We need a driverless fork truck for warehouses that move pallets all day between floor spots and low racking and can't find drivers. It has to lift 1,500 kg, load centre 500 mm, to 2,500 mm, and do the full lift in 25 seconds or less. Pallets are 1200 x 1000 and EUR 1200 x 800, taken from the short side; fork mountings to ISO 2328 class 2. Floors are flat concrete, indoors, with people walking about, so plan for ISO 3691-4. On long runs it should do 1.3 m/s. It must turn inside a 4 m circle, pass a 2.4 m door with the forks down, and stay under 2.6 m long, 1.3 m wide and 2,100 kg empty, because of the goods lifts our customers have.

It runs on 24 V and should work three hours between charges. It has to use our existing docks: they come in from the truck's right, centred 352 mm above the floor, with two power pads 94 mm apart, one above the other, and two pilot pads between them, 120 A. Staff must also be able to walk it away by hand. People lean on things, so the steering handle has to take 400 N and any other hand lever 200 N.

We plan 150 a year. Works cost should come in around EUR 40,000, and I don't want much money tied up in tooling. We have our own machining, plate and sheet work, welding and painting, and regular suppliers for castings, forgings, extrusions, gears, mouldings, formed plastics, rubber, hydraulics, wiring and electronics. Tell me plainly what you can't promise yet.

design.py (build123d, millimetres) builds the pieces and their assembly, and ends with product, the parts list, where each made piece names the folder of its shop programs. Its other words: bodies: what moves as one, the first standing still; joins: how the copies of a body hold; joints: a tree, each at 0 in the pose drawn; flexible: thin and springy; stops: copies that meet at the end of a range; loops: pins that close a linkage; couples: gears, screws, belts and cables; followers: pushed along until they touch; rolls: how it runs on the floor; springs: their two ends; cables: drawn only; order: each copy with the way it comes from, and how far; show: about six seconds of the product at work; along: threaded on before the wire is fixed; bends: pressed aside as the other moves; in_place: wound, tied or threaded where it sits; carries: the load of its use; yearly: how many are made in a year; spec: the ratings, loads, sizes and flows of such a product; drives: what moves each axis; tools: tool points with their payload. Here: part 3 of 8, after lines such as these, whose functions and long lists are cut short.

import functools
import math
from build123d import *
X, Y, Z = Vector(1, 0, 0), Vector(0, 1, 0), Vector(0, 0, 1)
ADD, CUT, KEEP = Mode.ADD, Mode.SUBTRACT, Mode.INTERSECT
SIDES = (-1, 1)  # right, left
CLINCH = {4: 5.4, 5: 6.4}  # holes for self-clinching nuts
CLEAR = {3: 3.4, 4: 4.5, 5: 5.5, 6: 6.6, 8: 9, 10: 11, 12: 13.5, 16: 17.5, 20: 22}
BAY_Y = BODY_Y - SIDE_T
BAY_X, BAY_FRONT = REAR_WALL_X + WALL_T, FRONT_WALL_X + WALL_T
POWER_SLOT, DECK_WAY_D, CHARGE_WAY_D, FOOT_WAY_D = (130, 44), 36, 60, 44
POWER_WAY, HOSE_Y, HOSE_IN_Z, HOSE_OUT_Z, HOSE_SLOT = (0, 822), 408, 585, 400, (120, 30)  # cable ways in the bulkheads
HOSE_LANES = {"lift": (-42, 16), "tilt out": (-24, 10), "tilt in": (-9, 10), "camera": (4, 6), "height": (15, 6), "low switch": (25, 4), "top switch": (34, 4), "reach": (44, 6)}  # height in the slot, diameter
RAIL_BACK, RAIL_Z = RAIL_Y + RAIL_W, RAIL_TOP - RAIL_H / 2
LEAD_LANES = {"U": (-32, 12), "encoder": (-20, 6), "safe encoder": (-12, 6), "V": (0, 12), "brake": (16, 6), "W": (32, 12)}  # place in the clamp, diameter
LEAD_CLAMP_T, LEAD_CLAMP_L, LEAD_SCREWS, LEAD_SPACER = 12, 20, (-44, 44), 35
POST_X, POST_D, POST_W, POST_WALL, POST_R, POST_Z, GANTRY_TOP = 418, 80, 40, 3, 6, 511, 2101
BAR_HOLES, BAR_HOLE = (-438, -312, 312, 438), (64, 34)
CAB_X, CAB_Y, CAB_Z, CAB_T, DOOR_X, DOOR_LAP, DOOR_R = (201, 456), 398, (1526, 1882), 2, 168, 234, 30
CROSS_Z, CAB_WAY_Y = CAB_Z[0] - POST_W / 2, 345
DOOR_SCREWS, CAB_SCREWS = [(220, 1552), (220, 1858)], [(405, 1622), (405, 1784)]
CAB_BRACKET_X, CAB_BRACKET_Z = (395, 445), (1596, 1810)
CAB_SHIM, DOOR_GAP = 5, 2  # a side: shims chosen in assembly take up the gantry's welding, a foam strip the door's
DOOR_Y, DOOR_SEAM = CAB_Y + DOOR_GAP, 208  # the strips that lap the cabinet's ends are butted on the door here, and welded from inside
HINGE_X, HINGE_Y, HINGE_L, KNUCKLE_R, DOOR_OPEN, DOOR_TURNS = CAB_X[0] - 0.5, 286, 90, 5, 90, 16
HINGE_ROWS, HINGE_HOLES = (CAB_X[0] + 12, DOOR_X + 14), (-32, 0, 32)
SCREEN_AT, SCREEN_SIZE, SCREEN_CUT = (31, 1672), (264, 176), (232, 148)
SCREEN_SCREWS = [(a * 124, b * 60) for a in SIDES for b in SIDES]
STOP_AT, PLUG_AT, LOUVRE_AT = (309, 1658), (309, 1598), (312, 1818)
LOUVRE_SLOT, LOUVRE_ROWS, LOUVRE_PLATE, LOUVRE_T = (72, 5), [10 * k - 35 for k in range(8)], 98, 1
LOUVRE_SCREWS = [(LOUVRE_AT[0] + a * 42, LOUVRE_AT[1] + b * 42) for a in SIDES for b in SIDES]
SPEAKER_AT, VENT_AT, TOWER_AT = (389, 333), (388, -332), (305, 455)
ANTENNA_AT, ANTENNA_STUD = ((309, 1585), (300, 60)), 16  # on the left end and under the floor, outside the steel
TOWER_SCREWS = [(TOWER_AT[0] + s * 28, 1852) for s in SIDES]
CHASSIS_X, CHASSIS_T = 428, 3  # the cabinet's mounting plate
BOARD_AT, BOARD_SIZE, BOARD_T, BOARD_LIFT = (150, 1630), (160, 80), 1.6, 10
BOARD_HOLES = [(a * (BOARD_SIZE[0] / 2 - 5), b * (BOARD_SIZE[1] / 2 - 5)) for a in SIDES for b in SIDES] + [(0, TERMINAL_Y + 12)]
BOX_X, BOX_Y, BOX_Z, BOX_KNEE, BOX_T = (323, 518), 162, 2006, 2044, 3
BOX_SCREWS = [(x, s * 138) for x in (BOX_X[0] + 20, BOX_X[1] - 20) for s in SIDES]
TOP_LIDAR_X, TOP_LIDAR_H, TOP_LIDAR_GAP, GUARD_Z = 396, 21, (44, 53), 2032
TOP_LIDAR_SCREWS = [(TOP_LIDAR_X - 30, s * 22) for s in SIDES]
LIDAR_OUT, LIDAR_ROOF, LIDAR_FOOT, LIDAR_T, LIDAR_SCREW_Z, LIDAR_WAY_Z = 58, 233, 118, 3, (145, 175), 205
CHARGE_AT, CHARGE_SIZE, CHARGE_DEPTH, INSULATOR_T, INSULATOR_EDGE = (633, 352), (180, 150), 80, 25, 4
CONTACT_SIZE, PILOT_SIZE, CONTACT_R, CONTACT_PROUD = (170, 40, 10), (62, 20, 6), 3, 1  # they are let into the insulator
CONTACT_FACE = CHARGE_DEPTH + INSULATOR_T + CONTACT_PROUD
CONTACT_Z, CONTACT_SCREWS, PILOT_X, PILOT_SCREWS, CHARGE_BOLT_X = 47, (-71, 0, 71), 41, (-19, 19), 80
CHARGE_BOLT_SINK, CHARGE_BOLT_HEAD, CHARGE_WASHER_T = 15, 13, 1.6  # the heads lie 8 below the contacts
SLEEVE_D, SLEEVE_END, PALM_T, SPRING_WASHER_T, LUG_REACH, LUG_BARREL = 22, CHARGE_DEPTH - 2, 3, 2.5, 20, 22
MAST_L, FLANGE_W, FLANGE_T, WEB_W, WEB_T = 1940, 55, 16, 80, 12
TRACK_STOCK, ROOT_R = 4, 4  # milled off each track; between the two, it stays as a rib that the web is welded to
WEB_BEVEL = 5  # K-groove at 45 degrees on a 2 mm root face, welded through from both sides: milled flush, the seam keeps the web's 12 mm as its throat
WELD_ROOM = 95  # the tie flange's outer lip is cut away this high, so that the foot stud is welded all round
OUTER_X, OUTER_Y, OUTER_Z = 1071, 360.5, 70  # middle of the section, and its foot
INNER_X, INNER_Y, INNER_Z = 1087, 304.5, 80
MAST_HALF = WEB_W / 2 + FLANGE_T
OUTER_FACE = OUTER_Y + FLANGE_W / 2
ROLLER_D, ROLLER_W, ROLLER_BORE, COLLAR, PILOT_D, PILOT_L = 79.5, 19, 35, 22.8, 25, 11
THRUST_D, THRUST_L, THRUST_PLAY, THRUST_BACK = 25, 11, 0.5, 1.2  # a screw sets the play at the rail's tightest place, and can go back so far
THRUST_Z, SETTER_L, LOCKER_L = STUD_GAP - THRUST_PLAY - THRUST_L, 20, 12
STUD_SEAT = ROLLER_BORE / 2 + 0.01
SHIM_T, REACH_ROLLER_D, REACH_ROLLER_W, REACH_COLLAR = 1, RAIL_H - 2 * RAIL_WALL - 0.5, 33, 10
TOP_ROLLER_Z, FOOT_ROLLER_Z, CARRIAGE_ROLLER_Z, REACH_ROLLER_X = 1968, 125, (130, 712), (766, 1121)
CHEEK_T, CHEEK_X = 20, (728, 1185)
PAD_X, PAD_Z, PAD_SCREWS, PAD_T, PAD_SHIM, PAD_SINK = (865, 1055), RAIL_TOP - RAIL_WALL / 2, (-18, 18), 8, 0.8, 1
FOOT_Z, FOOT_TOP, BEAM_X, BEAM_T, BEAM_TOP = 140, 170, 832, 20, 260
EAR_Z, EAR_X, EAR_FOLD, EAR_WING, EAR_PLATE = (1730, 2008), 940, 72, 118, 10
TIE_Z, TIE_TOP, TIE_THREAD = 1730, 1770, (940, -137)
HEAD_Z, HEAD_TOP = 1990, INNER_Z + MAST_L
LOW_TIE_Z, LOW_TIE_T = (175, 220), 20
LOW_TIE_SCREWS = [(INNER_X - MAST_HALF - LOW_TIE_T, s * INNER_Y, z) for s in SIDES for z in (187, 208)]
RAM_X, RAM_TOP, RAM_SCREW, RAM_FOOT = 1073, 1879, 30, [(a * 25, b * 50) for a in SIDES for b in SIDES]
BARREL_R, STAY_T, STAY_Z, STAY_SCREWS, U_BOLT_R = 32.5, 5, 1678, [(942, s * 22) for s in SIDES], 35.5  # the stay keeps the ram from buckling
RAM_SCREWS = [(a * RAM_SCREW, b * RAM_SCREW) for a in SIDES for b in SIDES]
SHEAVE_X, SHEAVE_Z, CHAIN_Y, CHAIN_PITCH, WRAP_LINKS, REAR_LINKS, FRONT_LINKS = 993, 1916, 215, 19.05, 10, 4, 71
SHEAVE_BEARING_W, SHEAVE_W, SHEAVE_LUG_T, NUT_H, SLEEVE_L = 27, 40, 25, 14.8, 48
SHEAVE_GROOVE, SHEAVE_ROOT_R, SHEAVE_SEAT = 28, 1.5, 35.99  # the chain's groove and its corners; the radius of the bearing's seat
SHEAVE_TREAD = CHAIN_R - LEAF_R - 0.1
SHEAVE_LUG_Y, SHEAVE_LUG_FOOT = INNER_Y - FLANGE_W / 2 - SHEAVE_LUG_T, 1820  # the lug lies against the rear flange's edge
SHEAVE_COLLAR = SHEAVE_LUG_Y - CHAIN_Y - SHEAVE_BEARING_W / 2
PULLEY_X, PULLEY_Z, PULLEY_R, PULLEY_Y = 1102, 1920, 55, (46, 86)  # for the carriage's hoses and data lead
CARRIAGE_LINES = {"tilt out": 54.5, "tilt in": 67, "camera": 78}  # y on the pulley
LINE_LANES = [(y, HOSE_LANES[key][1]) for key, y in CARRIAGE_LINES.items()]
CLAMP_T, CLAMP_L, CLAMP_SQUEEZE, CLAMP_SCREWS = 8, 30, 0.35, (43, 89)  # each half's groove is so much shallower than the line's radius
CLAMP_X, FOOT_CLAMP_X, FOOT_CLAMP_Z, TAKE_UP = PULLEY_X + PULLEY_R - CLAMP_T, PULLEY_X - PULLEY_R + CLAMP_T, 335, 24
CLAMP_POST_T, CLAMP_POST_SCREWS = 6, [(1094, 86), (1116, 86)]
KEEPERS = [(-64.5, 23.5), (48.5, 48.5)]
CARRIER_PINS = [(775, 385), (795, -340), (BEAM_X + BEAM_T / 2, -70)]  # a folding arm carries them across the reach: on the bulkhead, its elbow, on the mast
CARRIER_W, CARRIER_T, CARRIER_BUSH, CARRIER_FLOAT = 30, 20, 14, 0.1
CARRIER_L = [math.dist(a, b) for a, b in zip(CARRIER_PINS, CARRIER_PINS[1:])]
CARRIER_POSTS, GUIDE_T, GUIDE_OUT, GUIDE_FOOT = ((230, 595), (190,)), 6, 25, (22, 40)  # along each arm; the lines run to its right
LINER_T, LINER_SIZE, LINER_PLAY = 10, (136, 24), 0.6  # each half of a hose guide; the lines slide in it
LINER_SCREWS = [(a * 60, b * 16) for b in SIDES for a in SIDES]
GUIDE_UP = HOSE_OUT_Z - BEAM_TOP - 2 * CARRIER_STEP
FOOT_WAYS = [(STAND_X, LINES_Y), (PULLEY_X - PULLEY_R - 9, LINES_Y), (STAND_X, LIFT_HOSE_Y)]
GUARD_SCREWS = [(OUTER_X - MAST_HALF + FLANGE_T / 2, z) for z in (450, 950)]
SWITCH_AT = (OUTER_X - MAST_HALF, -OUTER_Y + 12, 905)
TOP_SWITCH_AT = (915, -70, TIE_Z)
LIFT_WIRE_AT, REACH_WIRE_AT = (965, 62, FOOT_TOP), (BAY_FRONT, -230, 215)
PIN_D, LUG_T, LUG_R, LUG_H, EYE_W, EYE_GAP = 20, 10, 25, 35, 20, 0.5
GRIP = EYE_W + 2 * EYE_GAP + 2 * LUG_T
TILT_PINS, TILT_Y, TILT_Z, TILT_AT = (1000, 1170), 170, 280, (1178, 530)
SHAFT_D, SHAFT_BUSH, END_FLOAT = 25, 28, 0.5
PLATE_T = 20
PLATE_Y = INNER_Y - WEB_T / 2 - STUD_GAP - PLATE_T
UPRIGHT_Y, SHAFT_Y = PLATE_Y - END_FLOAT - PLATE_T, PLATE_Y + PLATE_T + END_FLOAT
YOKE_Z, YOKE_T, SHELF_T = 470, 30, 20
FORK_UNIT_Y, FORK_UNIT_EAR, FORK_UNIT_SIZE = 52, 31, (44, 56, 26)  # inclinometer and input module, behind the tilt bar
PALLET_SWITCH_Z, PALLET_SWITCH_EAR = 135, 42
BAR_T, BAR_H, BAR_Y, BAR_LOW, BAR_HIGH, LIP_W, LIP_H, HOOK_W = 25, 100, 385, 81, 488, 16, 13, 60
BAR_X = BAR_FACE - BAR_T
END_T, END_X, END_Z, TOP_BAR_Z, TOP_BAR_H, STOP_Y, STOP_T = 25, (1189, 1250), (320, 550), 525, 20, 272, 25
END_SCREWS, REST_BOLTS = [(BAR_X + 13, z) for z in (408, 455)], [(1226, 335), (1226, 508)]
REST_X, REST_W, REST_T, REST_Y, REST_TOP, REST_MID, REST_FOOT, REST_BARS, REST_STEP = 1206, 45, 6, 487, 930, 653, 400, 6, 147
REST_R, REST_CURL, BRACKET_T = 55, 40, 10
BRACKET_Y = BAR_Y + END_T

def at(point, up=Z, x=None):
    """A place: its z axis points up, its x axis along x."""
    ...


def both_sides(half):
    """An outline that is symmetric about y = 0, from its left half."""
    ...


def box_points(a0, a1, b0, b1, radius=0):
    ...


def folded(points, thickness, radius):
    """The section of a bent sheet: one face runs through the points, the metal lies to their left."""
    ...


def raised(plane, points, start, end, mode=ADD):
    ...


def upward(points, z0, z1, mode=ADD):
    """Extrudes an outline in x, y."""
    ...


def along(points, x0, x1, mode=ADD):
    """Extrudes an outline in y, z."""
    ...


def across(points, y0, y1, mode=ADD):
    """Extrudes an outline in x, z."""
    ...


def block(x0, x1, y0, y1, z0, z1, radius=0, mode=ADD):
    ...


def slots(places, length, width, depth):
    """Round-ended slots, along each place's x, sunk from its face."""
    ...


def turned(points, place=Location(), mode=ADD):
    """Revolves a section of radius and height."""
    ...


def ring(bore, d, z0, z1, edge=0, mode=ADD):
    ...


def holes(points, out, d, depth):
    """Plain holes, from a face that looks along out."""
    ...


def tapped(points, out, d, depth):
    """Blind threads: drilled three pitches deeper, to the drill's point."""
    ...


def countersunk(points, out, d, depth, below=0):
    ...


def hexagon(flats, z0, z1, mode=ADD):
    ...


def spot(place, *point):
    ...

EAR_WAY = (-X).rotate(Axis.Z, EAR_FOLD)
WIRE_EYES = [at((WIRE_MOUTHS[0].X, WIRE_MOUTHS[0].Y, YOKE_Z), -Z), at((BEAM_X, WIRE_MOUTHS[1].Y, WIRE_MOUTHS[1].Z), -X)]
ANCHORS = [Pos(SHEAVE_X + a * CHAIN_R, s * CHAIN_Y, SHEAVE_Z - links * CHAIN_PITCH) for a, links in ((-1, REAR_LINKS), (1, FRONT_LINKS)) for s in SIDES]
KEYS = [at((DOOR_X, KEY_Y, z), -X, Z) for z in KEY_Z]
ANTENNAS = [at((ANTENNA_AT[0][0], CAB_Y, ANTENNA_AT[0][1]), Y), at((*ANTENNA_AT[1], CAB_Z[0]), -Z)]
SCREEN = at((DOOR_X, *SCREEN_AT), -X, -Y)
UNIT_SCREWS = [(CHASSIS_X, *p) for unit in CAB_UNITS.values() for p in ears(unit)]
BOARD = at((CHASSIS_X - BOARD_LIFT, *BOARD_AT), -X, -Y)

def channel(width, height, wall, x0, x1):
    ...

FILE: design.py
def make_cabinet_bracket():
    (x0, x1), (z0, z1), width = CAB_BRACKET_X, CAB_BRACKET_Z, BAY_Y - CAB_Y - CAB_SHIM
    with BuildPart() as part:
        channel(width, x1 - x0, 5, (z0 - z1) / 2, (z1 - z0) / 2)
        holes([(z - (z0 + z1) / 2, -width / 2, x1 - x) for x, z in CAB_SCREWS], -Y, 5, 5)
    return part.part


def make_cabinet_shim():
    (x0, x1), (z0, z1) = CAB_BRACKET_X, CAB_BRACKET_Z
    with BuildPart() as part:
        across(box_points(x0, x1, z0, z1, 3), -CAB_SHIM / 2, CAB_SHIM / 2)
        holes([(x, CAB_SHIM / 2, z) for x, z in CAB_SCREWS], Y, CLEAR[6], CAB_SHIM)
    return part.part


def make_door_seal():
    with BuildPart() as part:
        across(box_points(CAB_X[0] + 4, DOOR_LAP - 2, CAB_Z[0] + 4, CAB_Z[1] - 4), -DOOR_GAP / 2, DOOR_GAP / 2)
        holes([(x, DOOR_GAP / 2, z) for x, z in DOOR_SCREWS], Y, 8, DOOR_GAP)
    return part.part


def hinge_seats(x, z):
    """A row of holes for each hinge's leaf, and a notch for its knuckle."""
    holes([(x, s * HINGE_Y + y, z) for s in SIDES for y in HINGE_HOLES], Z, CLEAR[5], CAB_T)
    for s in SIDES:
        block(HINGE_X - KNUCKLE_R - 1, HINGE_X + KNUCKLE_R + 1, s * HINGE_Y - HINGE_L / 2 - 1, s * HINGE_Y + HINGE_L / 2 + 1, z - CAB_T, z, mode=CUT)


def make_cabinet_shell():
    (x0, x1), (z0, z1) = CAB_X, CAB_Z
    with BuildPart() as part:
        across(folded([(x0, z0), (x1, z0), (x1, z1), (x0, z1)], CAB_T, 2), -CAB_Y, CAB_Y)
        hinge_seats(HINGE_ROWS[0], z1)
        holes([(242, 0, z1), (*SPEAKER_AT, z1)], Z, 14, CAB_T)
        holes([(242, s * 22, z1) for s in SIDES], Z, 3.4, CAB_T)
        holes([(SPEAKER_AT[0] + s * 34, SPEAKER_AT[1] + s * 34, z1) for s in SIDES], Z, CLEAR[4], CAB_T)
        holes([(VENT_AT[0] + a * 10, VENT_AT[1] + b * 10, z1) for a in range(-4, 5) for b in range(-3, 4)], Z, 6.5, CAB_T)
        slots([at((POST_X, CAB_WAY_Y, z0), -Z, X)], *BAR_HOLE, CAB_T)
        holes([ANTENNAS[1].position], -Z, ANTENNA_STUD + 0.3, CAB_T)
    return part.part


def cabinet_end(side):
    (x0, x1), (z0, z1) = CAB_X, CAB_Z
    with BuildPart() as part:
        across([(x0, z0 + CAB_T), (x1 - CAB_T, z0 + CAB_T, 2), (x1 - CAB_T, z1 - CAB_T, 2), (x0, z1 - CAB_T)], -CAB_T / 2, CAB_T / 2)
        face = lambda points: [(x, CAB_T / 2, z) for x, z in points]
        holes(face(DOOR_SCREWS), Y, CLINCH[5], CAB_T)
        holes(face(CAB_SCREWS), Y, CLEAR[5], CAB_T)
        holes(face([STOP_AT]), Y, 22.3, CAB_T)
        slots([at((LOUVRE_AT[0], CAB_T / 2, LOUVRE_AT[1] + z - 45 * (side > 0)), Y) for z in LOUVRE_ROWS], *LOUVRE_SLOT, CAB_T)
        if side < 0:
            holes(face([PLUG_AT]), Y, 22.3, CAB_T)
            holes(face(LOUVRE_SCREWS), Y, CLEAR[4], CAB_T)
        else:
            holes(face(TOWER_SCREWS), Y, CLEAR[5], CAB_T)
            holes(face([(TOWER_AT[0], 1825)]), Y, 10.5, CAB_T)
            holes(face(ANTENNA_AT[:1]), Y, ANTENNA_STUD + 0.3, CAB_T)
    return part.part


def make_right_cabinet_end():
    return cabinet_end(-1)


def make_left_cabinet_end():
    return cabinet_end(1)


def make_louvre_plate():
    (x, z), half = LOUVRE_AT, LOUVRE_PLATE / 2
    with BuildPart() as part:
        across(box_points(x - half, x + half, z - half, z + half, 3), -LOUVRE_T, 0)
        slots([at((x, 0, z + up), Y) for up in LOUVRE_ROWS], *LOUVRE_SLOT, LOUVRE_T)
        holes([(u, 0, v) for u, v in LOUVRE_SCREWS], Y, CLEAR[4], LOUVRE_T)
    return part.part


def make_door_lap():
    with BuildPart() as part:
        across(box_points(DOOR_SEAM, DOOR_LAP, *CAB_Z), -CAB_T / 2, CAB_T / 2)
        holes([(x, CAB_T / 2, z) for x, z in DOOR_SCREWS], Y, CLEAR[5], CAB_T)
    return part.part


def make_cabinet_door():
    edge = DOOR_Y + CAB_T
    with BuildPart() as part:
        upward(folded([(DOOR_SEAM, edge), (DOOR_X, edge), (DOOR_X, -edge), (DOOR_SEAM, -edge)], CAB_T, DOOR_R - CAB_T), *CAB_Z)
        raised(Plane(SCREEN), box_points(-SCREEN_CUT[0] / 2, SCREEN_CUT[0] / 2, -SCREEN_CUT[1] / 2, SCREEN_CUT[1] / 2, 2), -CAB_T, 0, CUT)
        holes([spot(SCREEN, x, y, 0) for x, y in SCREEN_SCREWS], -X, CLEAR[4], CAB_T)
        holes([p.position for p in KEYS], -X, 22.3, CAB_T)
    return part.part


def make_door_cap():
    with BuildPart() as part:
        upward(both_sides([(CAB_X[0] - 1, DOOR_Y), (DOOR_X + CAB_T, DOOR_Y, DOOR_R - CAB_T)]), -CAB_T, 0)
    return part.part


def make_hinge_cap():
    with BuildPart() as part:
        add(make_door_cap())
        hinge_seats(HINGE_ROWS[1], 0)
    return part.part


def make_mounting_plate():
    back, z0, z1 = CAB_X[1] - CAB_T, CAB_Z[0] + 34, CAB_Z[1] - 30
    with BuildPart() as part:
        across(folded([(back, z1), (CHASSIS_X, z1), (CHASSIS_X, z0), (back, z0)], CHASSIS_T, 3), -340, 320)
        holes(UNIT_SCREWS, -X, CLINCH[5], CHASSIS_T)
        holes([spot(BOARD, x, y, -BOARD_LIFT) for x, y in BOARD_HOLES], -X, 3, CHASSIS_T)
    return part.part


def make_interface_board():
    with BuildPart() as part:
        block(-BOARD_SIZE[0] / 2, BOARD_SIZE[0] / 2, -BOARD_SIZE[1] / 2, BOARD_SIZE[1] / 2, 0, BOARD_T)
        holes([(x, y, BOARD_T) for x, y in BOARD_HOLES], Z, 3.2, BOARD_T)
    return part.part


def make_tower_bracket():
    x, y = TOWER_AT
    with BuildPart() as part:
        along(folded([(y + 50, CAB_Z[1]), (CAB_Y, CAB_Z[1]), (CAB_Y, 1838)], 3, 3), x - 45, x + 45)
        holes([(x, y, CAB_Z[1])], Z, 22.3, 3)
        holes([(u, CAB_Y, z) for u, z in TOWER_SCREWS], -Y, CLINCH[5], 3)
    return part.part


def box_section(inset):
    slope = BOX_KNEE - BOX_Z
    return [(inset - BOX_Y, GANTRY_TOP), (inset - BOX_Y, BOX_KNEE), (slope - BOX_Y, BOX_Z + inset), (BOX_Y - slope, BOX_Z + inset), (BOX_Y - inset, BOX_KNEE), (BOX_Y - inset, GANTRY_TOP)]


def make_sensor_tray():
    with BuildPart() as part:
        along(folded(box_section(0), BOX_T, 3), BOX_X[0] + BOX_T, BOX_X[1] - BOX_T)
        block(POST_X - POST_D / 2, POST_X + POST_D / 2, -200, 200, GANTRY_TOP - POST_W, GANTRY_TOP, mode=CUT)
    return part.part


def make_sensor_apron():
    with BuildPart() as part:
        across(folded([(32, GANTRY_TOP), (0, GANTRY_TOP), (0, BOX_Z)], BOX_T, 3), -BOX_Y, BOX_Y)
        along(box_section(0), 0, 40, KEEP)
        for s in SIDES:
            block(0, 40, s * (BOX_Y - 5), s * BOX_Y, GANTRY_TOP - 10, GANTRY_TOP, mode=CUT)
        along(box_points(-70, 70, 2067, 2079), 0, BOX_T, CUT)
        holes([(20, y, GANTRY_TOP) for _, y in BOX_SCREWS[:2]], Z, CLINCH[4], BOX_T)
        holes([(0, 0, GUARD_Z)], -X, 10.5, BOX_T)
    return part.part


def make_sensor_lid():
    with BuildPart() as part:
        block(*BOX_X, -BOX_Y, BOX_Y, 0, BOX_T, 2)
        countersunk([(x, y, BOX_T) for x, y in BOX_SCREWS], Z, 4, BOX_T)
        holes([(x, y, BOX_T) for x, y in TOP_LIDAR_SCREWS], Z, CLEAR[4], BOX_T)
        holes([(TOP_LIDAR_X + 22, 0, BOX_T)], Z, 24, BOX_T)
        with BuildSketch(Pos(TOP_LIDAR_X, 0)) as gap:  # the lidar's seat stands on three bridges
            Circle(TOP_LIDAR_GAP[1])
            Circle(TOP_LIDAR_GAP[0], mode=CUT)
            with PolarLocations(sum(TOP_LIDAR_GAP) / 2, 3, 60):
                Rectangle(20, 16, mode=CUT)
        extrude(gap.sketch, BOX_T, mode=CUT)
    return part.part


def make_lamp_guard():
    with BuildPart() as part:
        upward(folded([(-76, -54), (0, -54), (0, 54), (-76, 54)], BOX_T, 3), -29, 29)
        across([(-76, -29, 10), (0, -29), (0, 29), (-76, 29, 10)], -54, 54, KEEP)
        holes([(0, 0, 0)], X, 10.5, BOX_T)
        holes([(-58, 54, 0)], Y, 9, 108)
    return part.part


def make_lidar_bracket():
    with BuildPart() as part:
        across(folded([(86, LIDAR_ROOF), (0, LIDAR_ROOF), (0, LIDAR_FOOT), (94, LIDAR_FOOT), (94, LIDAR_FOOT - 12)], LIDAR_T, 3), -37, 37)
        block(30, 82, -27, 27, LIDAR_FOOT, LIDAR_FOOT + LIDAR_T, 4, CUT)
        holes([(0, 0, z) for z in LIDAR_SCREW_Z], -X, CLEAR[6], LIDAR_T)
        holes([(0, 0, LIDAR_WAY_Z)], -X, 14, LIDAR_T)
        holes([(LIDAR_OUT, s * 16, LIDAR_ROOF) for s in SIDES], Z, CLEAR[4], LIDAR_T)
    return part.part


def make_lidar_hood():
    with BuildPart() as part:
        top = LIDAR_ROOF + LIDAR_T
        along(folded([(46, top - 44), (46, top), (-46, top), (-46, top - 44)], LIDAR_T, 3), 8, 86)
        across(folded([(96, top - 44), (96, top), (80, top)], LIDAR_T, 3), -37, 37)
        along([(-30, top - 44), (30, top - 44), (19, top - 22, 3), (-19, top - 22, 3)], 90, 96, CUT)
        across([(30, top - 44), (80, top - 44), (70, top - 26, 3), (34, top - 26, 3)], -46, 46, CUT)
        holes([(x, 46, top - 17) for x in (42, 72)], Y, 5, 92)
        holes([(LIDAR_OUT, s * 16, top) for s in SIDES], Z, CLEAR[4], LIDAR_T)
        slots([at((24, 0, top), Z, Y)], 56, 8, LIDAR_T)
    return part.part


def make_charge_housing():
    with BuildPart() as part:
        w, h = CHARGE_SIZE
        block(-w / 2, w / 2, -h / 2, h / 2, 0, CHARGE_DEPTH, 6)
        block(3 - w / 2, w / 2 - 3, 3 - h / 2, h / 2 - 3, 0, CHARGE_DEPTH, 3, CUT)
    return part.part


def contact_seats():
    """The pocket of each contact: its sides in x and y, and its depth."""
    spots = [((0, s * CONTACT_Z), CONTACT_SIZE) for s in SIDES] + [((s * PILOT_X, 0), PILOT_SIZE) for s in SIDES]
    return [(x - a / 2 - 0.3, x + a / 2 + 0.3, y - b / 2 - 0.3, y + b / 2 + 0.3, t - CONTACT_PROUD) for (x, y), (a, b, t) in spots]


def make_charge_insulator():
    (w, h), top, edge = CHARGE_SIZE, INSULATOR_T, INSULATOR_EDGE
    with BuildPart() as part:
        block(-w / 2, w / 2, -h / 2, h / 2, 0, top, 6)
        along([(-h / 2, 0), (h / 2, 0), (h / 2, top - edge), (h / 2 - edge, top), (edge - h / 2, top), (-h / 2, top - edge)], -w / 2, w / 2, KEEP)
        for *sides, depth in contact_seats():
            block(*sides, top - depth, top, CONTACT_R + 0.3, CUT)
        holes([(s * CHARGE_BOLT_X, 0, top) for s in SIDES], Z, CLEAR[6], top)
        holes([(s * CHARGE_BOLT_X, 0, top) for s in SIDES], Z, CHARGE_BOLT_HEAD, CHARGE_BOLT_SINK)
        holes([(x, s * CONTACT_Z, top) for x in CONTACT_SCREWS[::2] for s in SIDES], Z, 8, top)
        holes([(0, s * CONTACT_Z, top) for s in SIDES], Z, SLEEVE_D + 0.5, top)
        for x, d in zip(PILOT_SCREWS, (CLEAR[6], 4)):
            holes([(s * (PILOT_X + x), 0, top) for s in SIDES], Z, d, top)
    return part.part


def contact(size, screws):
    """Its face is at z = 0; screws lists their x and size."""
    length, width, thickness = size
    with BuildPart() as part:
        block(-length / 2, length / 2, -width / 2, width / 2, -thickness, 0, CONTACT_R)
        for x, d in screws:
            countersunk([(x, 0, 0)], Z, d, thickness)
    return part.part


def make_charge_contact():
    return contact(CONTACT_SIZE, zip(CONTACT_SCREWS, (8, 10, 8)))


def make_pilot_contact():
    return contact(PILOT_SIZE, zip(PILOT_SCREWS, (6, 4)))


def make_contact_sleeve():
    with BuildPart() as part:
        ring(10.5, SLEEVE_D, 0, CONTACT_FACE - CONTACT_SIZE[2] - SLEEVE_END, 0.5)
    return part.part


# ---------------------------------------------------------------- reach base and mast

def flange():
    """The web is on its +x side."""
    face, root = FLANGE_T / 2, WEB_T / 2 + ROOT_R
    block(-face, face, -FLANGE_W / 2, FLANGE_W / 2, 0, MAST_L)
    block(face, face + TRACK_STOCK, -root, root, 0, MAST_L)
    holes([(face + ROOT_R, s * root, MAST_L) for s in SIDES], Z, 2 * ROOT_R, MAST_L)


def make_mast_flange():
    with BuildPart() as part:
        flange()
    return part.part


def make_switch_flange():
    with BuildPart() as part:
        flange()
        tapped([(0, -FLANGE_W / 2, z - OUTER_Z) for _, z in GUARD_SCREWS], -Y, 5, 12)
        tapped([(-FLANGE_T / 2, SWITCH_AT[1] + OUTER_Y, SWITCH_AT[2] - OUTER_Z + s * 12) for s in SIDES], -X, 4, 8)
    return part.part

def tie_flange(side):
    lip = [(side * WEB_T / 2, -ROOT_R), (side * WEB_T / 2, WELD_ROOM, ROOT_R), (side * FLANGE_W, WELD_ROOM), (side * FLANGE_W, -ROOT_R)]
    with BuildPart() as part:
        flange()
        along(lip, -FLANGE_T, FLANGE_T, CUT)
        holes([(-FLANGE_T / 2, 0, z - INNER_Z) for _, y, z in LOW_TIE_SCREWS if y > 0], -X, 10, FLANGE_T + TRACK_STOCK)
    return part.part


def make_right_tie_flange():
    return tie_flange(-1)


def make_left_tie_flange():
    return tie_flange(1)


def web(x, z, d):
    with BuildPart() as part:
        block(TRACK_STOCK - WEB_W / 2, WEB_W / 2 - TRACK_STOCK, -WEB_T / 2, WEB_T / 2, 0, MAST_L)
        chamfer(part.edges().filter_by(Axis.Z), WEB_BEVEL)
        holes([(x, WEB_T / 2, z)], Y, d, WEB_T)
    return part.part


def make_outer_web():
    return web(INNER_X - OUTER_X, TOP_ROLLER_Z - OUTER_Z, CLEAR[20])


def make_inner_web():
    return web(OUTER_X - INNER_X, FOOT_ROLLER_Z - INNER_Z, PILOT_D)


def make_reach_cheek():
    x0, x1 = CHEEK_X
    with BuildPart() as part:
        across([(x0, 95), (950, 95), (985, OUTER_Z), (x1, OUTER_Z, 30), (x1, 185, 15), (1135, 205), (1135, 285, 45), (985, 305, 50), (955, 215, 40), (x0, 215, 20)], -CHEEK_T / 2, CHEEK_T / 2)
        holes([(x, CHEEK_T / 2, RAIL_Z) for x in REACH_ROLLER_X], Y, PILOT_D, CHEEK_T)
        holes([(x + u, CHEEK_T / 2, PAD_Z) for x in PAD_X for u in PAD_SCREWS], Y, 6, CHEEK_T)
    return part.part


def make_side_pad():
    with BuildPart() as part:
        block(-32, 32, -12, 12, 0, PAD_T, 3)
        countersunk([(u, 0, PAD_T) for u in PAD_SCREWS], Z, 6, PAD_T, PAD_SINK)  # the heads lie below what wears
    return part.part


def make_pad_shim():
    with BuildPart() as part:  # chosen in assembly for 0.2 of side play
        block(-32, 32, -12, 12, 0, PAD_SHIM, 3)
        holes([(u, 0, PAD_SHIM) for u in PAD_SCREWS], Z, CLEAR[6], PAD_SHIM)
    return part.part


def make_mast_foot():
    rear = OUTER_X - MAST_HALF
    with BuildPart() as part:
        upward(both_sides([(BEAM_X + BEAM_T, OUTER_FACE), (rear, OUTER_FACE), (rear, 220, 20), (1162, 90, 15)]), 0, FOOT_TOP - FOOT_Z)
        top = FOOT_TOP - FOOT_Z
        tapped([(RAM_X + x, y, top) for x, y in RAM_FOOT], Z, 10, 19)
        tapped([(x, y, top) for x, y in CLAMP_POST_SCREWS], Z, 8, 17)
        holes([(x, y, top) for x, y in FOOT_WAYS], Z, FOOT_WAY_D, top)
        tapped([(LIFT_WIRE_AT[0], LIFT_WIRE_AT[1] + s * 45, top) for s in SIDES], Z, 5, 12)
    return part.part


def make_reach_beam():
    with BuildPart() as part:
        along([(-OUTER_FACE, 100), (-90, 100), (-50, FOOT_Z), (50, FOOT_Z), (90, 100), (OUTER_FACE, 100), (OUTER_FACE, 210), (330, BEAM_TOP), (-330, BEAM_TOP), (-OUTER_FACE, 210)], 0, BEAM_T)
        tapped([(BEAM_T / 2, CARRIER_PINS[2][1], BEAM_TOP)], Z, 10, 19)
        holes([WIRE_EYES[1].position - X * BEAM_X], -X, 5, BEAM_T)
    return part.part


def ear(side):
    face = OUTER_FACE + EAR_PLATE
    tip = Vector(EAR_X, face) + EAR_WAY * EAR_WING
    fold = [(OUTER_X + MAST_HALF - 5, side * face), (EAR_X, side * face), (tip.X, side * tip.Y)]
    wing = Plane((EAR_X, side * face, 0), x_dir=(EAR_WAY.X, side * EAR_WAY.Y, 0), z_dir=Vector(EAR_WAY.X, side * EAR_WAY.Y, 0).cross(Z))
    z0, z1 = EAR_Z
    with BuildPart() as part:
        upward(folded(fold[::side], EAR_PLATE, 12), z0, z1)
        raised(wing, [(EAR_WING, TIE_TOP), (64, z1), (EAR_WING, z1)], -15, 15, CUT)
        across([(1058, z1 + 5), (1058, 1938, 25), (1130, 1938), (1130, z1 + 5)], side * OUTER_FACE, side * face, CUT)
        across([(966, 1995, 20), (1016, 1995, 20), (1008, 1920, 14), (978, 1920, 14)], side * OUTER_FACE, side * face, CUT)  # lifting eye
    return part.part


def make_right_mast_ear():
    return ear(-1)


def make_left_mast_ear():
    return ear(1)


def make_outer_tie():
    inside = Vector(EAR_X + EAR_PLATE * math.tan(math.radians(EAR_FOLD / 2)), OUTER_FACE)
    end, rear = inside + EAR_WAY * (EAR_WING - 8), OUTER_X - MAST_HALF
    with BuildPart() as part:
        upward(both_sides([(900, 240, 60), (end.X, end.Y), (inside.X, inside.Y, 13), (rear, OUTER_FACE), (rear, 338), (958, 300, 20)]), 0, TIE_TOP - TIE_Z)
        holes([(p.position.X, p.position.Y, 0) for p in ANCHORS[:2]], -Z, CLEAR[16], TIE_TOP - TIE_Z)
        tapped([(TOP_SWITCH_AT[0], TOP_SWITCH_AT[1] + s * 12, 0) for s in SIDES], -Z, 4, 8)
        tapped([(x, y, 0) for x, y in STAY_SCREWS], -Z, 8, 15)
        tapped([(*TIE_THREAD, TIE_TOP - TIE_Z)], Z, 8, 12)
    return part.part


def make_barrel_stay():
    face = RAM_X - BARREL_R
    with BuildPart() as part:
        across(folded([(face, STAY_Z - 16), (face, STAY_Z + 26), (face - 50, TIE_Z), (STAY_SCREWS[0][0] - 14, TIE_Z)], STAY_T, 8), -46, 46)
        holes([(x, y, TIE_Z) for x, y in STAY_SCREWS], Z, CLEAR[8], STAY_T)
        holes([(face, s * U_BOLT_R, STAY_Z) for s in SIDES], X, CLEAR[6], STAY_T)
    return part.part


def make_crosshead():
    rear, tip = INNER_X - MAST_HALF, INNER_Y - FLANGE_W / 2
    with BuildPart() as part:
        upward(both_sides([(955, 283), (985, 312), (rear, 312), (rear, tip), (rear + FLANGE_T, tip), (rear + FLANGE_T, 262), (1054, 122, 60), (1118, 50, 30)]), 0, HEAD_TOP - HEAD_Z)
        holes([(RAM_X + x, y, 0) for x, y in RAM_SCREWS], -Z, 8, HEAD_TOP - HEAD_Z)
    return part.part


def make_sheave_lug():
    """Bevel-welded under the crosshead, and fillet-welded on both sides down the inner rail's flange: it is the gusset that takes the ram's 80 mm of offset."""
    front, top, foot = INNER_X - MAST_HALF + 9 - SHEAVE_X, HEAD_Z - SHEAVE_Z, SHEAVE_LUG_FOOT - SHEAVE_Z
    with BuildPart() as part:
        across([(-36, top), (-36, -30, 30), (front - 22, foot), (front, foot), (front, top)], -SHEAVE_LUG_T / 2, SHEAVE_LUG_T / 2)
        holes([(0, SHEAVE_LUG_T / 2, 0)], Y, PILOT_D, SHEAVE_LUG_T)
    return part.part


def make_hose_stand():
    with BuildPart() as part:
        across([(-30, FOOT_TOP), (30, FOOT_TOP), (30, HOSE_OUT_Z + 75, 25), (-30, HOSE_OUT_Z + 75, 25)], -4, 4)
        slots([at((0, 4, HOSE_OUT_Z), Y, Z)], *HOSE_SLOT, 8)
        holes([(x, 4, HOSE_OUT_Z + z) for z, x in LINER_SCREWS], Y, 4, 8)
    return part.part


def make_hose_guide():
    """One of two halves that close round the finished lines and cover their slot; the other is the same, turned over."""
    length, width = LINER_SIZE
    with BuildPart() as part:
        upward([(-length / 2, 0.1), (length / 2, 0.1), (length / 2, width, 6), (-length / 2, width, 6)], -LINER_T / 2, LINER_T / 2)
        for height, d in HOSE_LANES.values():
            holes([(height, 0, LINER_T / 2)], Z, d + LINER_PLAY, LINER_T)
        holes([(x, y, LINER_T / 2) for x, y in LINER_SCREWS if y > 0], Z, CLEAR[4], LINER_T)
    return part.part


def make_carrier_lug():
    reach = CARRIER_PINS[0][0] - BAY_FRONT
    with BuildPart() as part:
        upward(both_sides([(-reach, 28), (18, 18, 14)]), -CARRIER_T, 0)
        holes([(0, 0, 0)], Z, 10, CARRIER_T)
    return part.part


def carrier_arm(k, bushes, threads):
    with BuildPart() as part:
        block(-CARRIER_W / 2, CARRIER_L[k] + CARRIER_W / 2, -CARRIER_W / 2, CARRIER_W / 2, -CARRIER_T, 0)
        holes([(x, 0, 0) for x in bushes], Z, CARRIER_BUSH, CARRIER_T)
        for x in threads:
            holes([(x, 0, 0)], Z, 10, CARRIER_T)
        holes([(u + x, 0, 0) for u in CARRIER_POSTS[k] for x in GUIDE_FOOT], Z, 6, CARRIER_T)
    return part.part


def make_long_carrier_arm():
    return carrier_arm(0, (0, CARRIER_L[0]), ())


def make_short_carrier_arm():
    return carrier_arm(1, (CARRIER_L[1],), (0,))


def make_guide_post():
    top, out = GUIDE_UP + HOSE_SLOT[0] / 2 + 10, GUIDE_OUT + HOSE_SLOT[1] / 2 + 8
    with BuildPart() as part:
        across(folded([(0, top), (0, 0), (GUIDE_FOOT[1] + 10, 0)], GUIDE_T, 9), -out, CARRIER_W / 2)
        along([(CARRIER_W / 2, 0), (CARRIER_W / 2, 18), (0, top, 6), (-out, top, 6), (-out, 26, 6), (-CARRIER_W / 2, 18), (-CARRIER_W / 2, 0)], 0, 60, KEEP)
        slots([at((0, -GUIDE_OUT, GUIDE_UP), -X, Z)], *HOSE_SLOT, GUIDE_T)
        holes([(0, y - GUIDE_OUT, GUIDE_UP + z) for z, y in LINER_SCREWS], -X, 4, GUIDE_T)
        holes([(x, 0, GUIDE_T) for x in GUIDE_FOOT], Z, CLEAR[6], GUIDE_T)
    return part.part


def clamp_half(screws, length, thickness, lanes, hole):
    """Half of a clamp, with its grooves along y in its top face; lanes lists their x and the lines' diameters."""
    with BuildPart() as part:
        block(screws[0] - 7, screws[1] + 7, -length / 2, length / 2, -thickness, 0)
        for x, d in lanes:
            holes([(x, length / 2, CLAMP_SQUEEZE)], Y, d, length)
        holes([(x, 0, 0) for x in screws], Z, hole, thickness)
    return part.part


def make_line_clamp():
    return clamp_half(CLAMP_SCREWS, CLAMP_L, CLAMP_T, LINE_LANES, CLEAR[6])


def make_lead_clamp():
    return clamp_half(LEAD_SCREWS, LEAD_CLAMP_L, LEAD_CLAMP_T, LEAD_LANES.values(), CLEAR[5])


def make_clamp_post():
    (near, far), (screw_x, y), top = CLAMP_SCREWS, CLAMP_POST_SCREWS[1], FOOT_CLAMP_Z + CLAMP_L
    with BuildPart() as part:
        across(folded([(FOOT_CLAMP_X, top), (FOOT_CLAMP_X, FOOT_TOP), (screw_x + 11, FOOT_TOP)], CLAMP_POST_T, CLAMP_POST_T), near - 10, y + 20)
        along([(y - 20, FOOT_TOP), (y + 20, FOOT_TOP), (y + 20, top, 6), (near - 10, top, 6), (near - 10, top - 2 * CLAMP_L, 6), (y - 20, top - 4 * CLAMP_L, 20)], FOOT_CLAMP_X, screw_x + 11, KEEP)
        slots([at((FOOT_CLAMP_X, v, FOOT_CLAMP_Z), -X, Z) for v in (near, far)], TAKE_UP + CLEAR[6], CLEAR[6], CLAMP_POST_T)
        holes([(*p, FOOT_TOP) for p in CLAMP_POST_SCREWS], -Z, CLEAR[8], CLAMP_POST_T)
    return part.part


def make_clamp_nut_plate():
    with BuildPart() as part:
        along(box_points(CLAMP_SCREWS[0] - 7, CLAMP_SCREWS[1] + 7, -10, 10, 3), 0, CLAMP_T)
        holes([(0, y, 0) for y in CLAMP_SCREWS], -X, 6, CLAMP_T)
    return part.part


def make_pulley_lug():
    top, ((rear, low), (out, up)) = HEAD_Z - PULLEY_Z, KEEPERS
    with BuildPart() as part:
        across([(rear - 13, top), (rear - 13, low - 10, 10), (-14, -20, 14), (14, -20, 14), (out + 12, up - 10, 10), (out + 12, up + 12, 10), (-32, top)], 0, 15)
        holes([(x, 15, z) for x, z in [(0, 0), *KEEPERS]], Y, 10, 15)
    return part.part


def make_hose_pulley():
    """A groove for each line."""
    width, rim, grooves = PULLEY_Y[1] - PULLEY_Y[0] - 0.3, PULLEY_R + 6, []
    for key, y in CARRIAGE_LINES.items():
        z, r = y - PULLEY_Y[0] - 0.15, HOSE_LANES[key][1] / 2 + 0.2
        grooves += [(rim, z - r), (PULLEY_R - r, z - r), (PULLEY_R - r, z + r), (rim, z + r)]
    with BuildPart() as part:
        turned([(6.05, 0), (rim, 0), *grooves, (rim, width), (6.05, width)])
    return part.part


def make_inner_tie():
    with BuildPart() as part:
        along(box_points(-326, 326, *LOW_TIE_Z, 5), 0, LOW_TIE_T)
        holes([(0, y, z) for _, y, z in LOW_TIE_SCREWS], -X, CLEAR[10], LOW_TIE_T)
    return part.part


def stud(collar, seat_length, tip=(), thread=0):
    """Welded on round its collar, or screwed on if it has a thread. The seat is m5."""
    end, seat = collar + seat_length, STUD_SEAT
    foot = [(thread / 2, 0)] if thread else [(0, -PILOT_L), (PILOT_D / 2 - 0.6, -PILOT_L), (PILOT_D / 2 - 0.02, 0.6 - PILOT_L), (PILOT_D / 2 - 0.02, 0)]
    nose = [(r, end + z) for r, z in tip or [(seat, -1), (seat - 0.6, 0), (thread / 2, 0)]]
    with BuildPart() as part:
        turned([*foot, (21.5, 0), (22, 0.5), (22, collar - 0.5), (21.5, collar), (seat, collar), *[(seat, end)] * bool(tip), *nose])
    return part.part


def pad_pocket(floor, mouth):
    r = THRUST_D / 2
    turned([(0, floor), (r, floor), (r, mouth - 0.5), (r + 0.5, mouth), (0, mouth)], mode=CUT)


def make_mast_stud():
    """The thrust pad is set from behind, through the stud, with the roller left on."""
    with BuildPart() as part:
        add(stud(COLLAR, ROLLER_W))
        holes([(0, 0, -PILOT_L)], -Z, 12, PILOT_L + THRUST_Z)
        pad_pocket(THRUST_Z - THRUST_BACK, COLLAR + ROLLER_W)
    return part.part


def make_reach_stud():
    return stud(REACH_COLLAR, REACH_ROLLER_W - 1)


def make_top_stud():
    with BuildPart() as part:
        add(stud(COLLAR - SHIM_T, ROLLER_W, thread=20))
        pad_pocket(THRUST_Z - SHIM_T, COLLAR + ROLLER_W - SHIM_T)
    return part.part


def make_stud_shim():
    """Sets a top stud's side play: with the stud's screw slack, it is changed from above by its tab."""
    half, slot = 19, CLEAR[20] / 2
    with BuildPart() as part:
        upward(both_sides([(50, half, 4), (-22, half, 2), (-22, slot, 2), (slot, slot, slot - 0.5)]), 0, SHIM_T)
    return part.part


def make_thrust_pad():
    r = THRUST_D / 2 - 0.03
    with BuildPart() as part:
        turned([(0, 0), (r - 0.5, 0), (r, 0.5), (r, THRUST_L - 1), (r - 1, THRUST_L), (0, THRUST_L)])
    return part.part


def make_sheave_stud():
    return stud(SHEAVE_COLLAR, SHEAVE_BEARING_W + 0.1, [(16.5, 0), (16.5, 1.6), (STUD_SEAT, 1.6), (STUD_SEAT, 4), (16.8, 5), (5, 5), (5, -3), (0, -6)])  # groove to DIN 471


def make_sheave():
    """The chain's plates bear on its tread: the groove is induction-hardened, and the bearing's seat is ground afterwards."""
    half, seat, groove = SHEAVE_W / 2, SHEAVE_BEARING_W / 2, SHEAVE_GROOVE / 2
    back = PLATE_Y - CHAIN_Y - 2  # the carriage plate passes it at full lift
    with BuildPart() as part:
        turned([(33, -back), (64, -back), (65, 1 - back), (65, -groove), (SHEAVE_TREAD, -groove, SHEAVE_ROOT_R), (SHEAVE_TREAD, groove, SHEAVE_ROOT_R), (65, groove), (65, half - 1), (64, half), (54, half), (52, half - 2),
                (36.5, half - 2), (SHEAVE_SEAT, half - 2.5), (SHEAVE_SEAT, seat + 2.65), (37.5, seat + 2.65), (37.5, seat), (SHEAVE_SEAT, seat), (SHEAVE_SEAT, -seat), (33, -seat)])
    return part.part


def make_anchor_sleeve():
    with BuildPart() as part:
        ring(17, 22, 0, SLEEVE_L)
    return part.part


def make_switch_guard():
    with BuildPart() as part:
        across([(1012, 395, 5), (1085, 395), (1085, 998), (987, 1055), (987, 800, 8), (1012, 795)], -3, 0)
        holes([(x, 0, z) for x, z in GUARD_SCREWS], Y, CLEAR[5], 3)
    return part.part


def make_clevis_pin():
    r, groove = PIN_D / 2 - 0.02, -GRIP - END_FLOAT
    with BuildPart() as part:
        turned([(0, groove - 5.5), (r - 1, groove - 5.5), (r, groove - 4), (r, groove - 1.3), (9.5, groove - 1.3), (9.5, groove), (r, groove), (r, 0), (14, 0), (14, 3.5), (13.5, 4), (0, 4)])
    return part.part


def make_tilt_shaft():
    """Bright bar, h9, through both carriage plates; its grooves are to DIN 471."""
    r = SHAFT_D / 2
    half = [(r, SHAFT_Y), (11.95, SHAFT_Y), (11.95, SHAFT_Y + 1.3), (r, SHAFT_Y + 1.3), (r, SHAFT_Y + 4), (r - 1, SHAFT_Y + 5.5), (0, SHAFT_Y + 5.5)]
    with BuildPart() as part:
        turned(both_sides(half))
    return part.part


# ---------------------------------------------------------------- carriage and forks

def make_carriage_plate():
    """Its nose stays behind the path of the forks' upper hooks."""
    px, pz = TILT_AT
    with BuildPart() as part:
        foot = CARRIAGE_ROLLER_Z[0] - 30
        across([(1045, foot, 15), (1150, foot, 15), (1150, pz - 70), (px + 8, pz - 27), (px + 24, pz - 13), (px + 24, pz + 26, 24), (1118, CARRIAGE_ROLLER_Z[1] + 30, 25), (1045, CARRIAGE_ROLLER_Z[1] + 30, 15)], -PLATE_T / 2, PLATE_T / 2)
        holes([(INNER_X, PLATE_T / 2, z) for z in CARRIAGE_ROLLER_Z], Y, PILOT_D, PLATE_T)
        holes([(px, PLATE_T / 2, pz)], Y, SHAFT_D, PLATE_T)
    return part.part


def make_chain_yoke():
    """Its tail holds the eye of the draw wire, which so measures the forks themselves."""
    eye_x, eye_y, _ = WIRE_EYES[0].position
    tail = [(1034, 95), (1034, 130), (eye_x - 9, eye_y + 12, 8), (eye_x - 9, eye_y - 10, 6), (eye_x + 9, eye_y - 10, 6), (1015, 95)]
    with BuildPart() as part:
        upward(both_sides([(1030, PLATE_Y - 10), (1045, PLATE_Y), (1120, PLATE_Y), (1120, 205), (1185, 150, 15)]), 0, YOKE_T)
        block(1000, 1116, -95, 95, 0, YOKE_T, 15, CUT)
        upward(tail, 0, YOKE_T)
        block(CLAMP_X, 1200, CLAMP_SCREWS[0] - 14, CLAMP_SCREWS[1] + 14, 0, YOKE_T, 4, CUT)
        tapped([(CLAMP_X, y, YOKE_T / 2) for y in CLAMP_SCREWS], X, 6, 16)
        tapped([(eye_x, eye_y, 0)], -Z, 5, 12)
        holes([(p.position.X, p.position.Y, YOKE_T) for p in ANCHORS[2:]], Z, CLEAR[16], YOKE_T)
    return part.part


def make_tilt_shelf():
    with BuildPart() as part:
        upward(both_sides([(970, 205, 10), (1045, PLATE_Y), (1125, PLATE_Y), (1125, 190), (1165, 130, 15)]), -SHELF_T, 0)
        block(900, 1118, -115, 115, -SHELF_T, 0, 20, CUT)
    return part.part


def make_tilt_upright():
    """Relieved behind the upper bar's lip, so that the forks slide past it."""
    px, pz = TILT_AT
    relief = [(BAR_X, BAR_HIGH - LIP_H - 3), (px + 12, BAR_HIGH - LIP_H - 3, 5), (px + 12, pz - 23), (BAR_X - 1, pz - 11)]
    with BuildPart() as part:
        across([(BAR_X - 30, BAR_LOW + 30), (BAR_X, BAR_LOW + 30), *relief, (BAR_X - 1, pz + 26, 24), (px - 28, pz + 26, 24), (px - 48, 495, 40), (px - 48, 420, 60), (px - 34, 330), (px - 34, 225)], -PLATE_T / 2, PLATE_T / 2)
        holes([(px, PLATE_T / 2, pz)], Y, SHAFT_BUSH, PLATE_T)
    return part.part


def fork_bar():
    """The lip points up; the rebate behind it is square"""
    block(0, BAR_T, -BAR_Y, BAR_Y, -BAR_H, 0)
    block(0, BAR_T - LIP_W, -BAR_Y, BAR_Y, -LIP_H, 0, mode=CUT)


def make_upper_fork_bar():
    with BuildPart() as part:
        fork_bar()
        for s in SIDES:
            tapped([(x - BAR_X, s * BAR_Y, z - BAR_HIGH) for x, z in END_SCREWS], Y * s, 12, 24)
    return part.part


def make_lower_fork_bar():
    with BuildPart() as part:
        fork_bar()
        holes([(BAR_T, s * PALLET_SWITCH_EAR, BAR_LOW - PALLET_SWITCH_Z) for s in SIDES], X, 5, BAR_T)
    return part.part


def make_tilt_bar():
    with BuildPart() as part:
        along(box_points(-PLATE_Y - 10, PLATE_Y + 10, -40, 40, 5), 0, BAR_T)
        holes([(0, s * 54, 0) for s in SIDES], -X, 5, BAR_T)
        holes([(0, a * FORK_UNIT_Y, b * FORK_UNIT_EAR) for a in SIDES for b in SIDES], -X, 5, BAR_T)
        holes([(0, 0, 0)], -X, 26, BAR_T)
    return part.part


def end_post(side):
    with BuildPart() as part:
        across(box_points(*END_X, *END_Z, 4), -END_T / 2, END_T / 2)
        countersunk([(x, side * END_T / 2, z) for x, z in END_SCREWS], Y * side, 12, END_T)
        holes([(x, END_T / 2, z) for x, z in REST_BOLTS], Y, 12, END_T)
    return part.part


def make_right_end_post():
    return end_post(-1)


def make_left_end_post():
    return end_post(1)


def make_top_bar():
    with BuildPart() as part:
        block(BAR_X + 8, BAR_X + 33, -BAR_Y, BAR_Y, 0, TOP_BAR_H)
    return part.part


def make_stop_lug():
    with BuildPart() as part:
        across([(-5, 0), (7, 0), (7, 18), (35, 18), (35, 32), (-20, 32), (-20, 18), (-5, 18)], -STOP_T / 2, STOP_T / 2)
    return part.part


def make_backrest_hoop():
    start = BRACKET_Y + BRACKET_T
    path = [(start, REST_FOOT), (REST_Y, REST_FOOT), (REST_Y, REST_TOP), (-REST_Y, REST_TOP), (-REST_Y, REST_FOOT), (-start, REST_FOOT)]
    section = [(p[0], p[1], p[2] + REST_R - REST_CURL) if p[1] > REST_MID else p for p in folded(path, REST_T, REST_CURL)]
    with BuildPart() as part:
        along(section, 0, REST_W)
    return part.part


def make_backrest_rail():
    with BuildPart() as part:
        block(0, REST_W, REST_T - REST_Y, REST_Y - REST_T, -REST_T, 0)
    return part.part


def make_backrest_bar():
    with BuildPart() as part:
        block(0, REST_W, -REST_T / 2, REST_T / 2, 0, REST_TOP - REST_T - REST_MID)
    return part.part


def make_backrest_bracket():
    with BuildPart() as part:
        across([(END_X[0], 315, 8), (REST_X + REST_W, 315, 8), (REST_X + REST_W, REST_MID - REST_T), (REST_X + 3, REST_MID - REST_T), (END_X[0], 554)], -BRACKET_T / 2, BRACKET_T / 2)
        holes([(x, BRACKET_T / 2, z) for x, z in REST_BOLTS], Y, CLEAR[12], BRACKET_T)
    return part.part


# ---------------------------------------------------------------- bought parts

def shank(d, length, top=0):
    return [(0, -length), (d / 2 - 0.6, -length), (d / 2, 0.6 - length), (d / 2, top)]


@functools.cache
def make_cap_screw(d, length):
    head, key = {3: (5.5, 2.5), 4: (7, 3), 5: (8.5, 4), 6: (10, 5), 8: (13, 6), 10: (16, 8), 12: (18, 10), 16: (24, 14), 20: (30, 17)}[d]
    with BuildPart() as part:
        turned([*shank(d, length), (head / 2, 0), (head / 2, 0.9 * d), (head / 2 - 0.1 * d, d), (0, d)])
        hexagon(key, 0.45 * d, d, CUT)
    return part.part
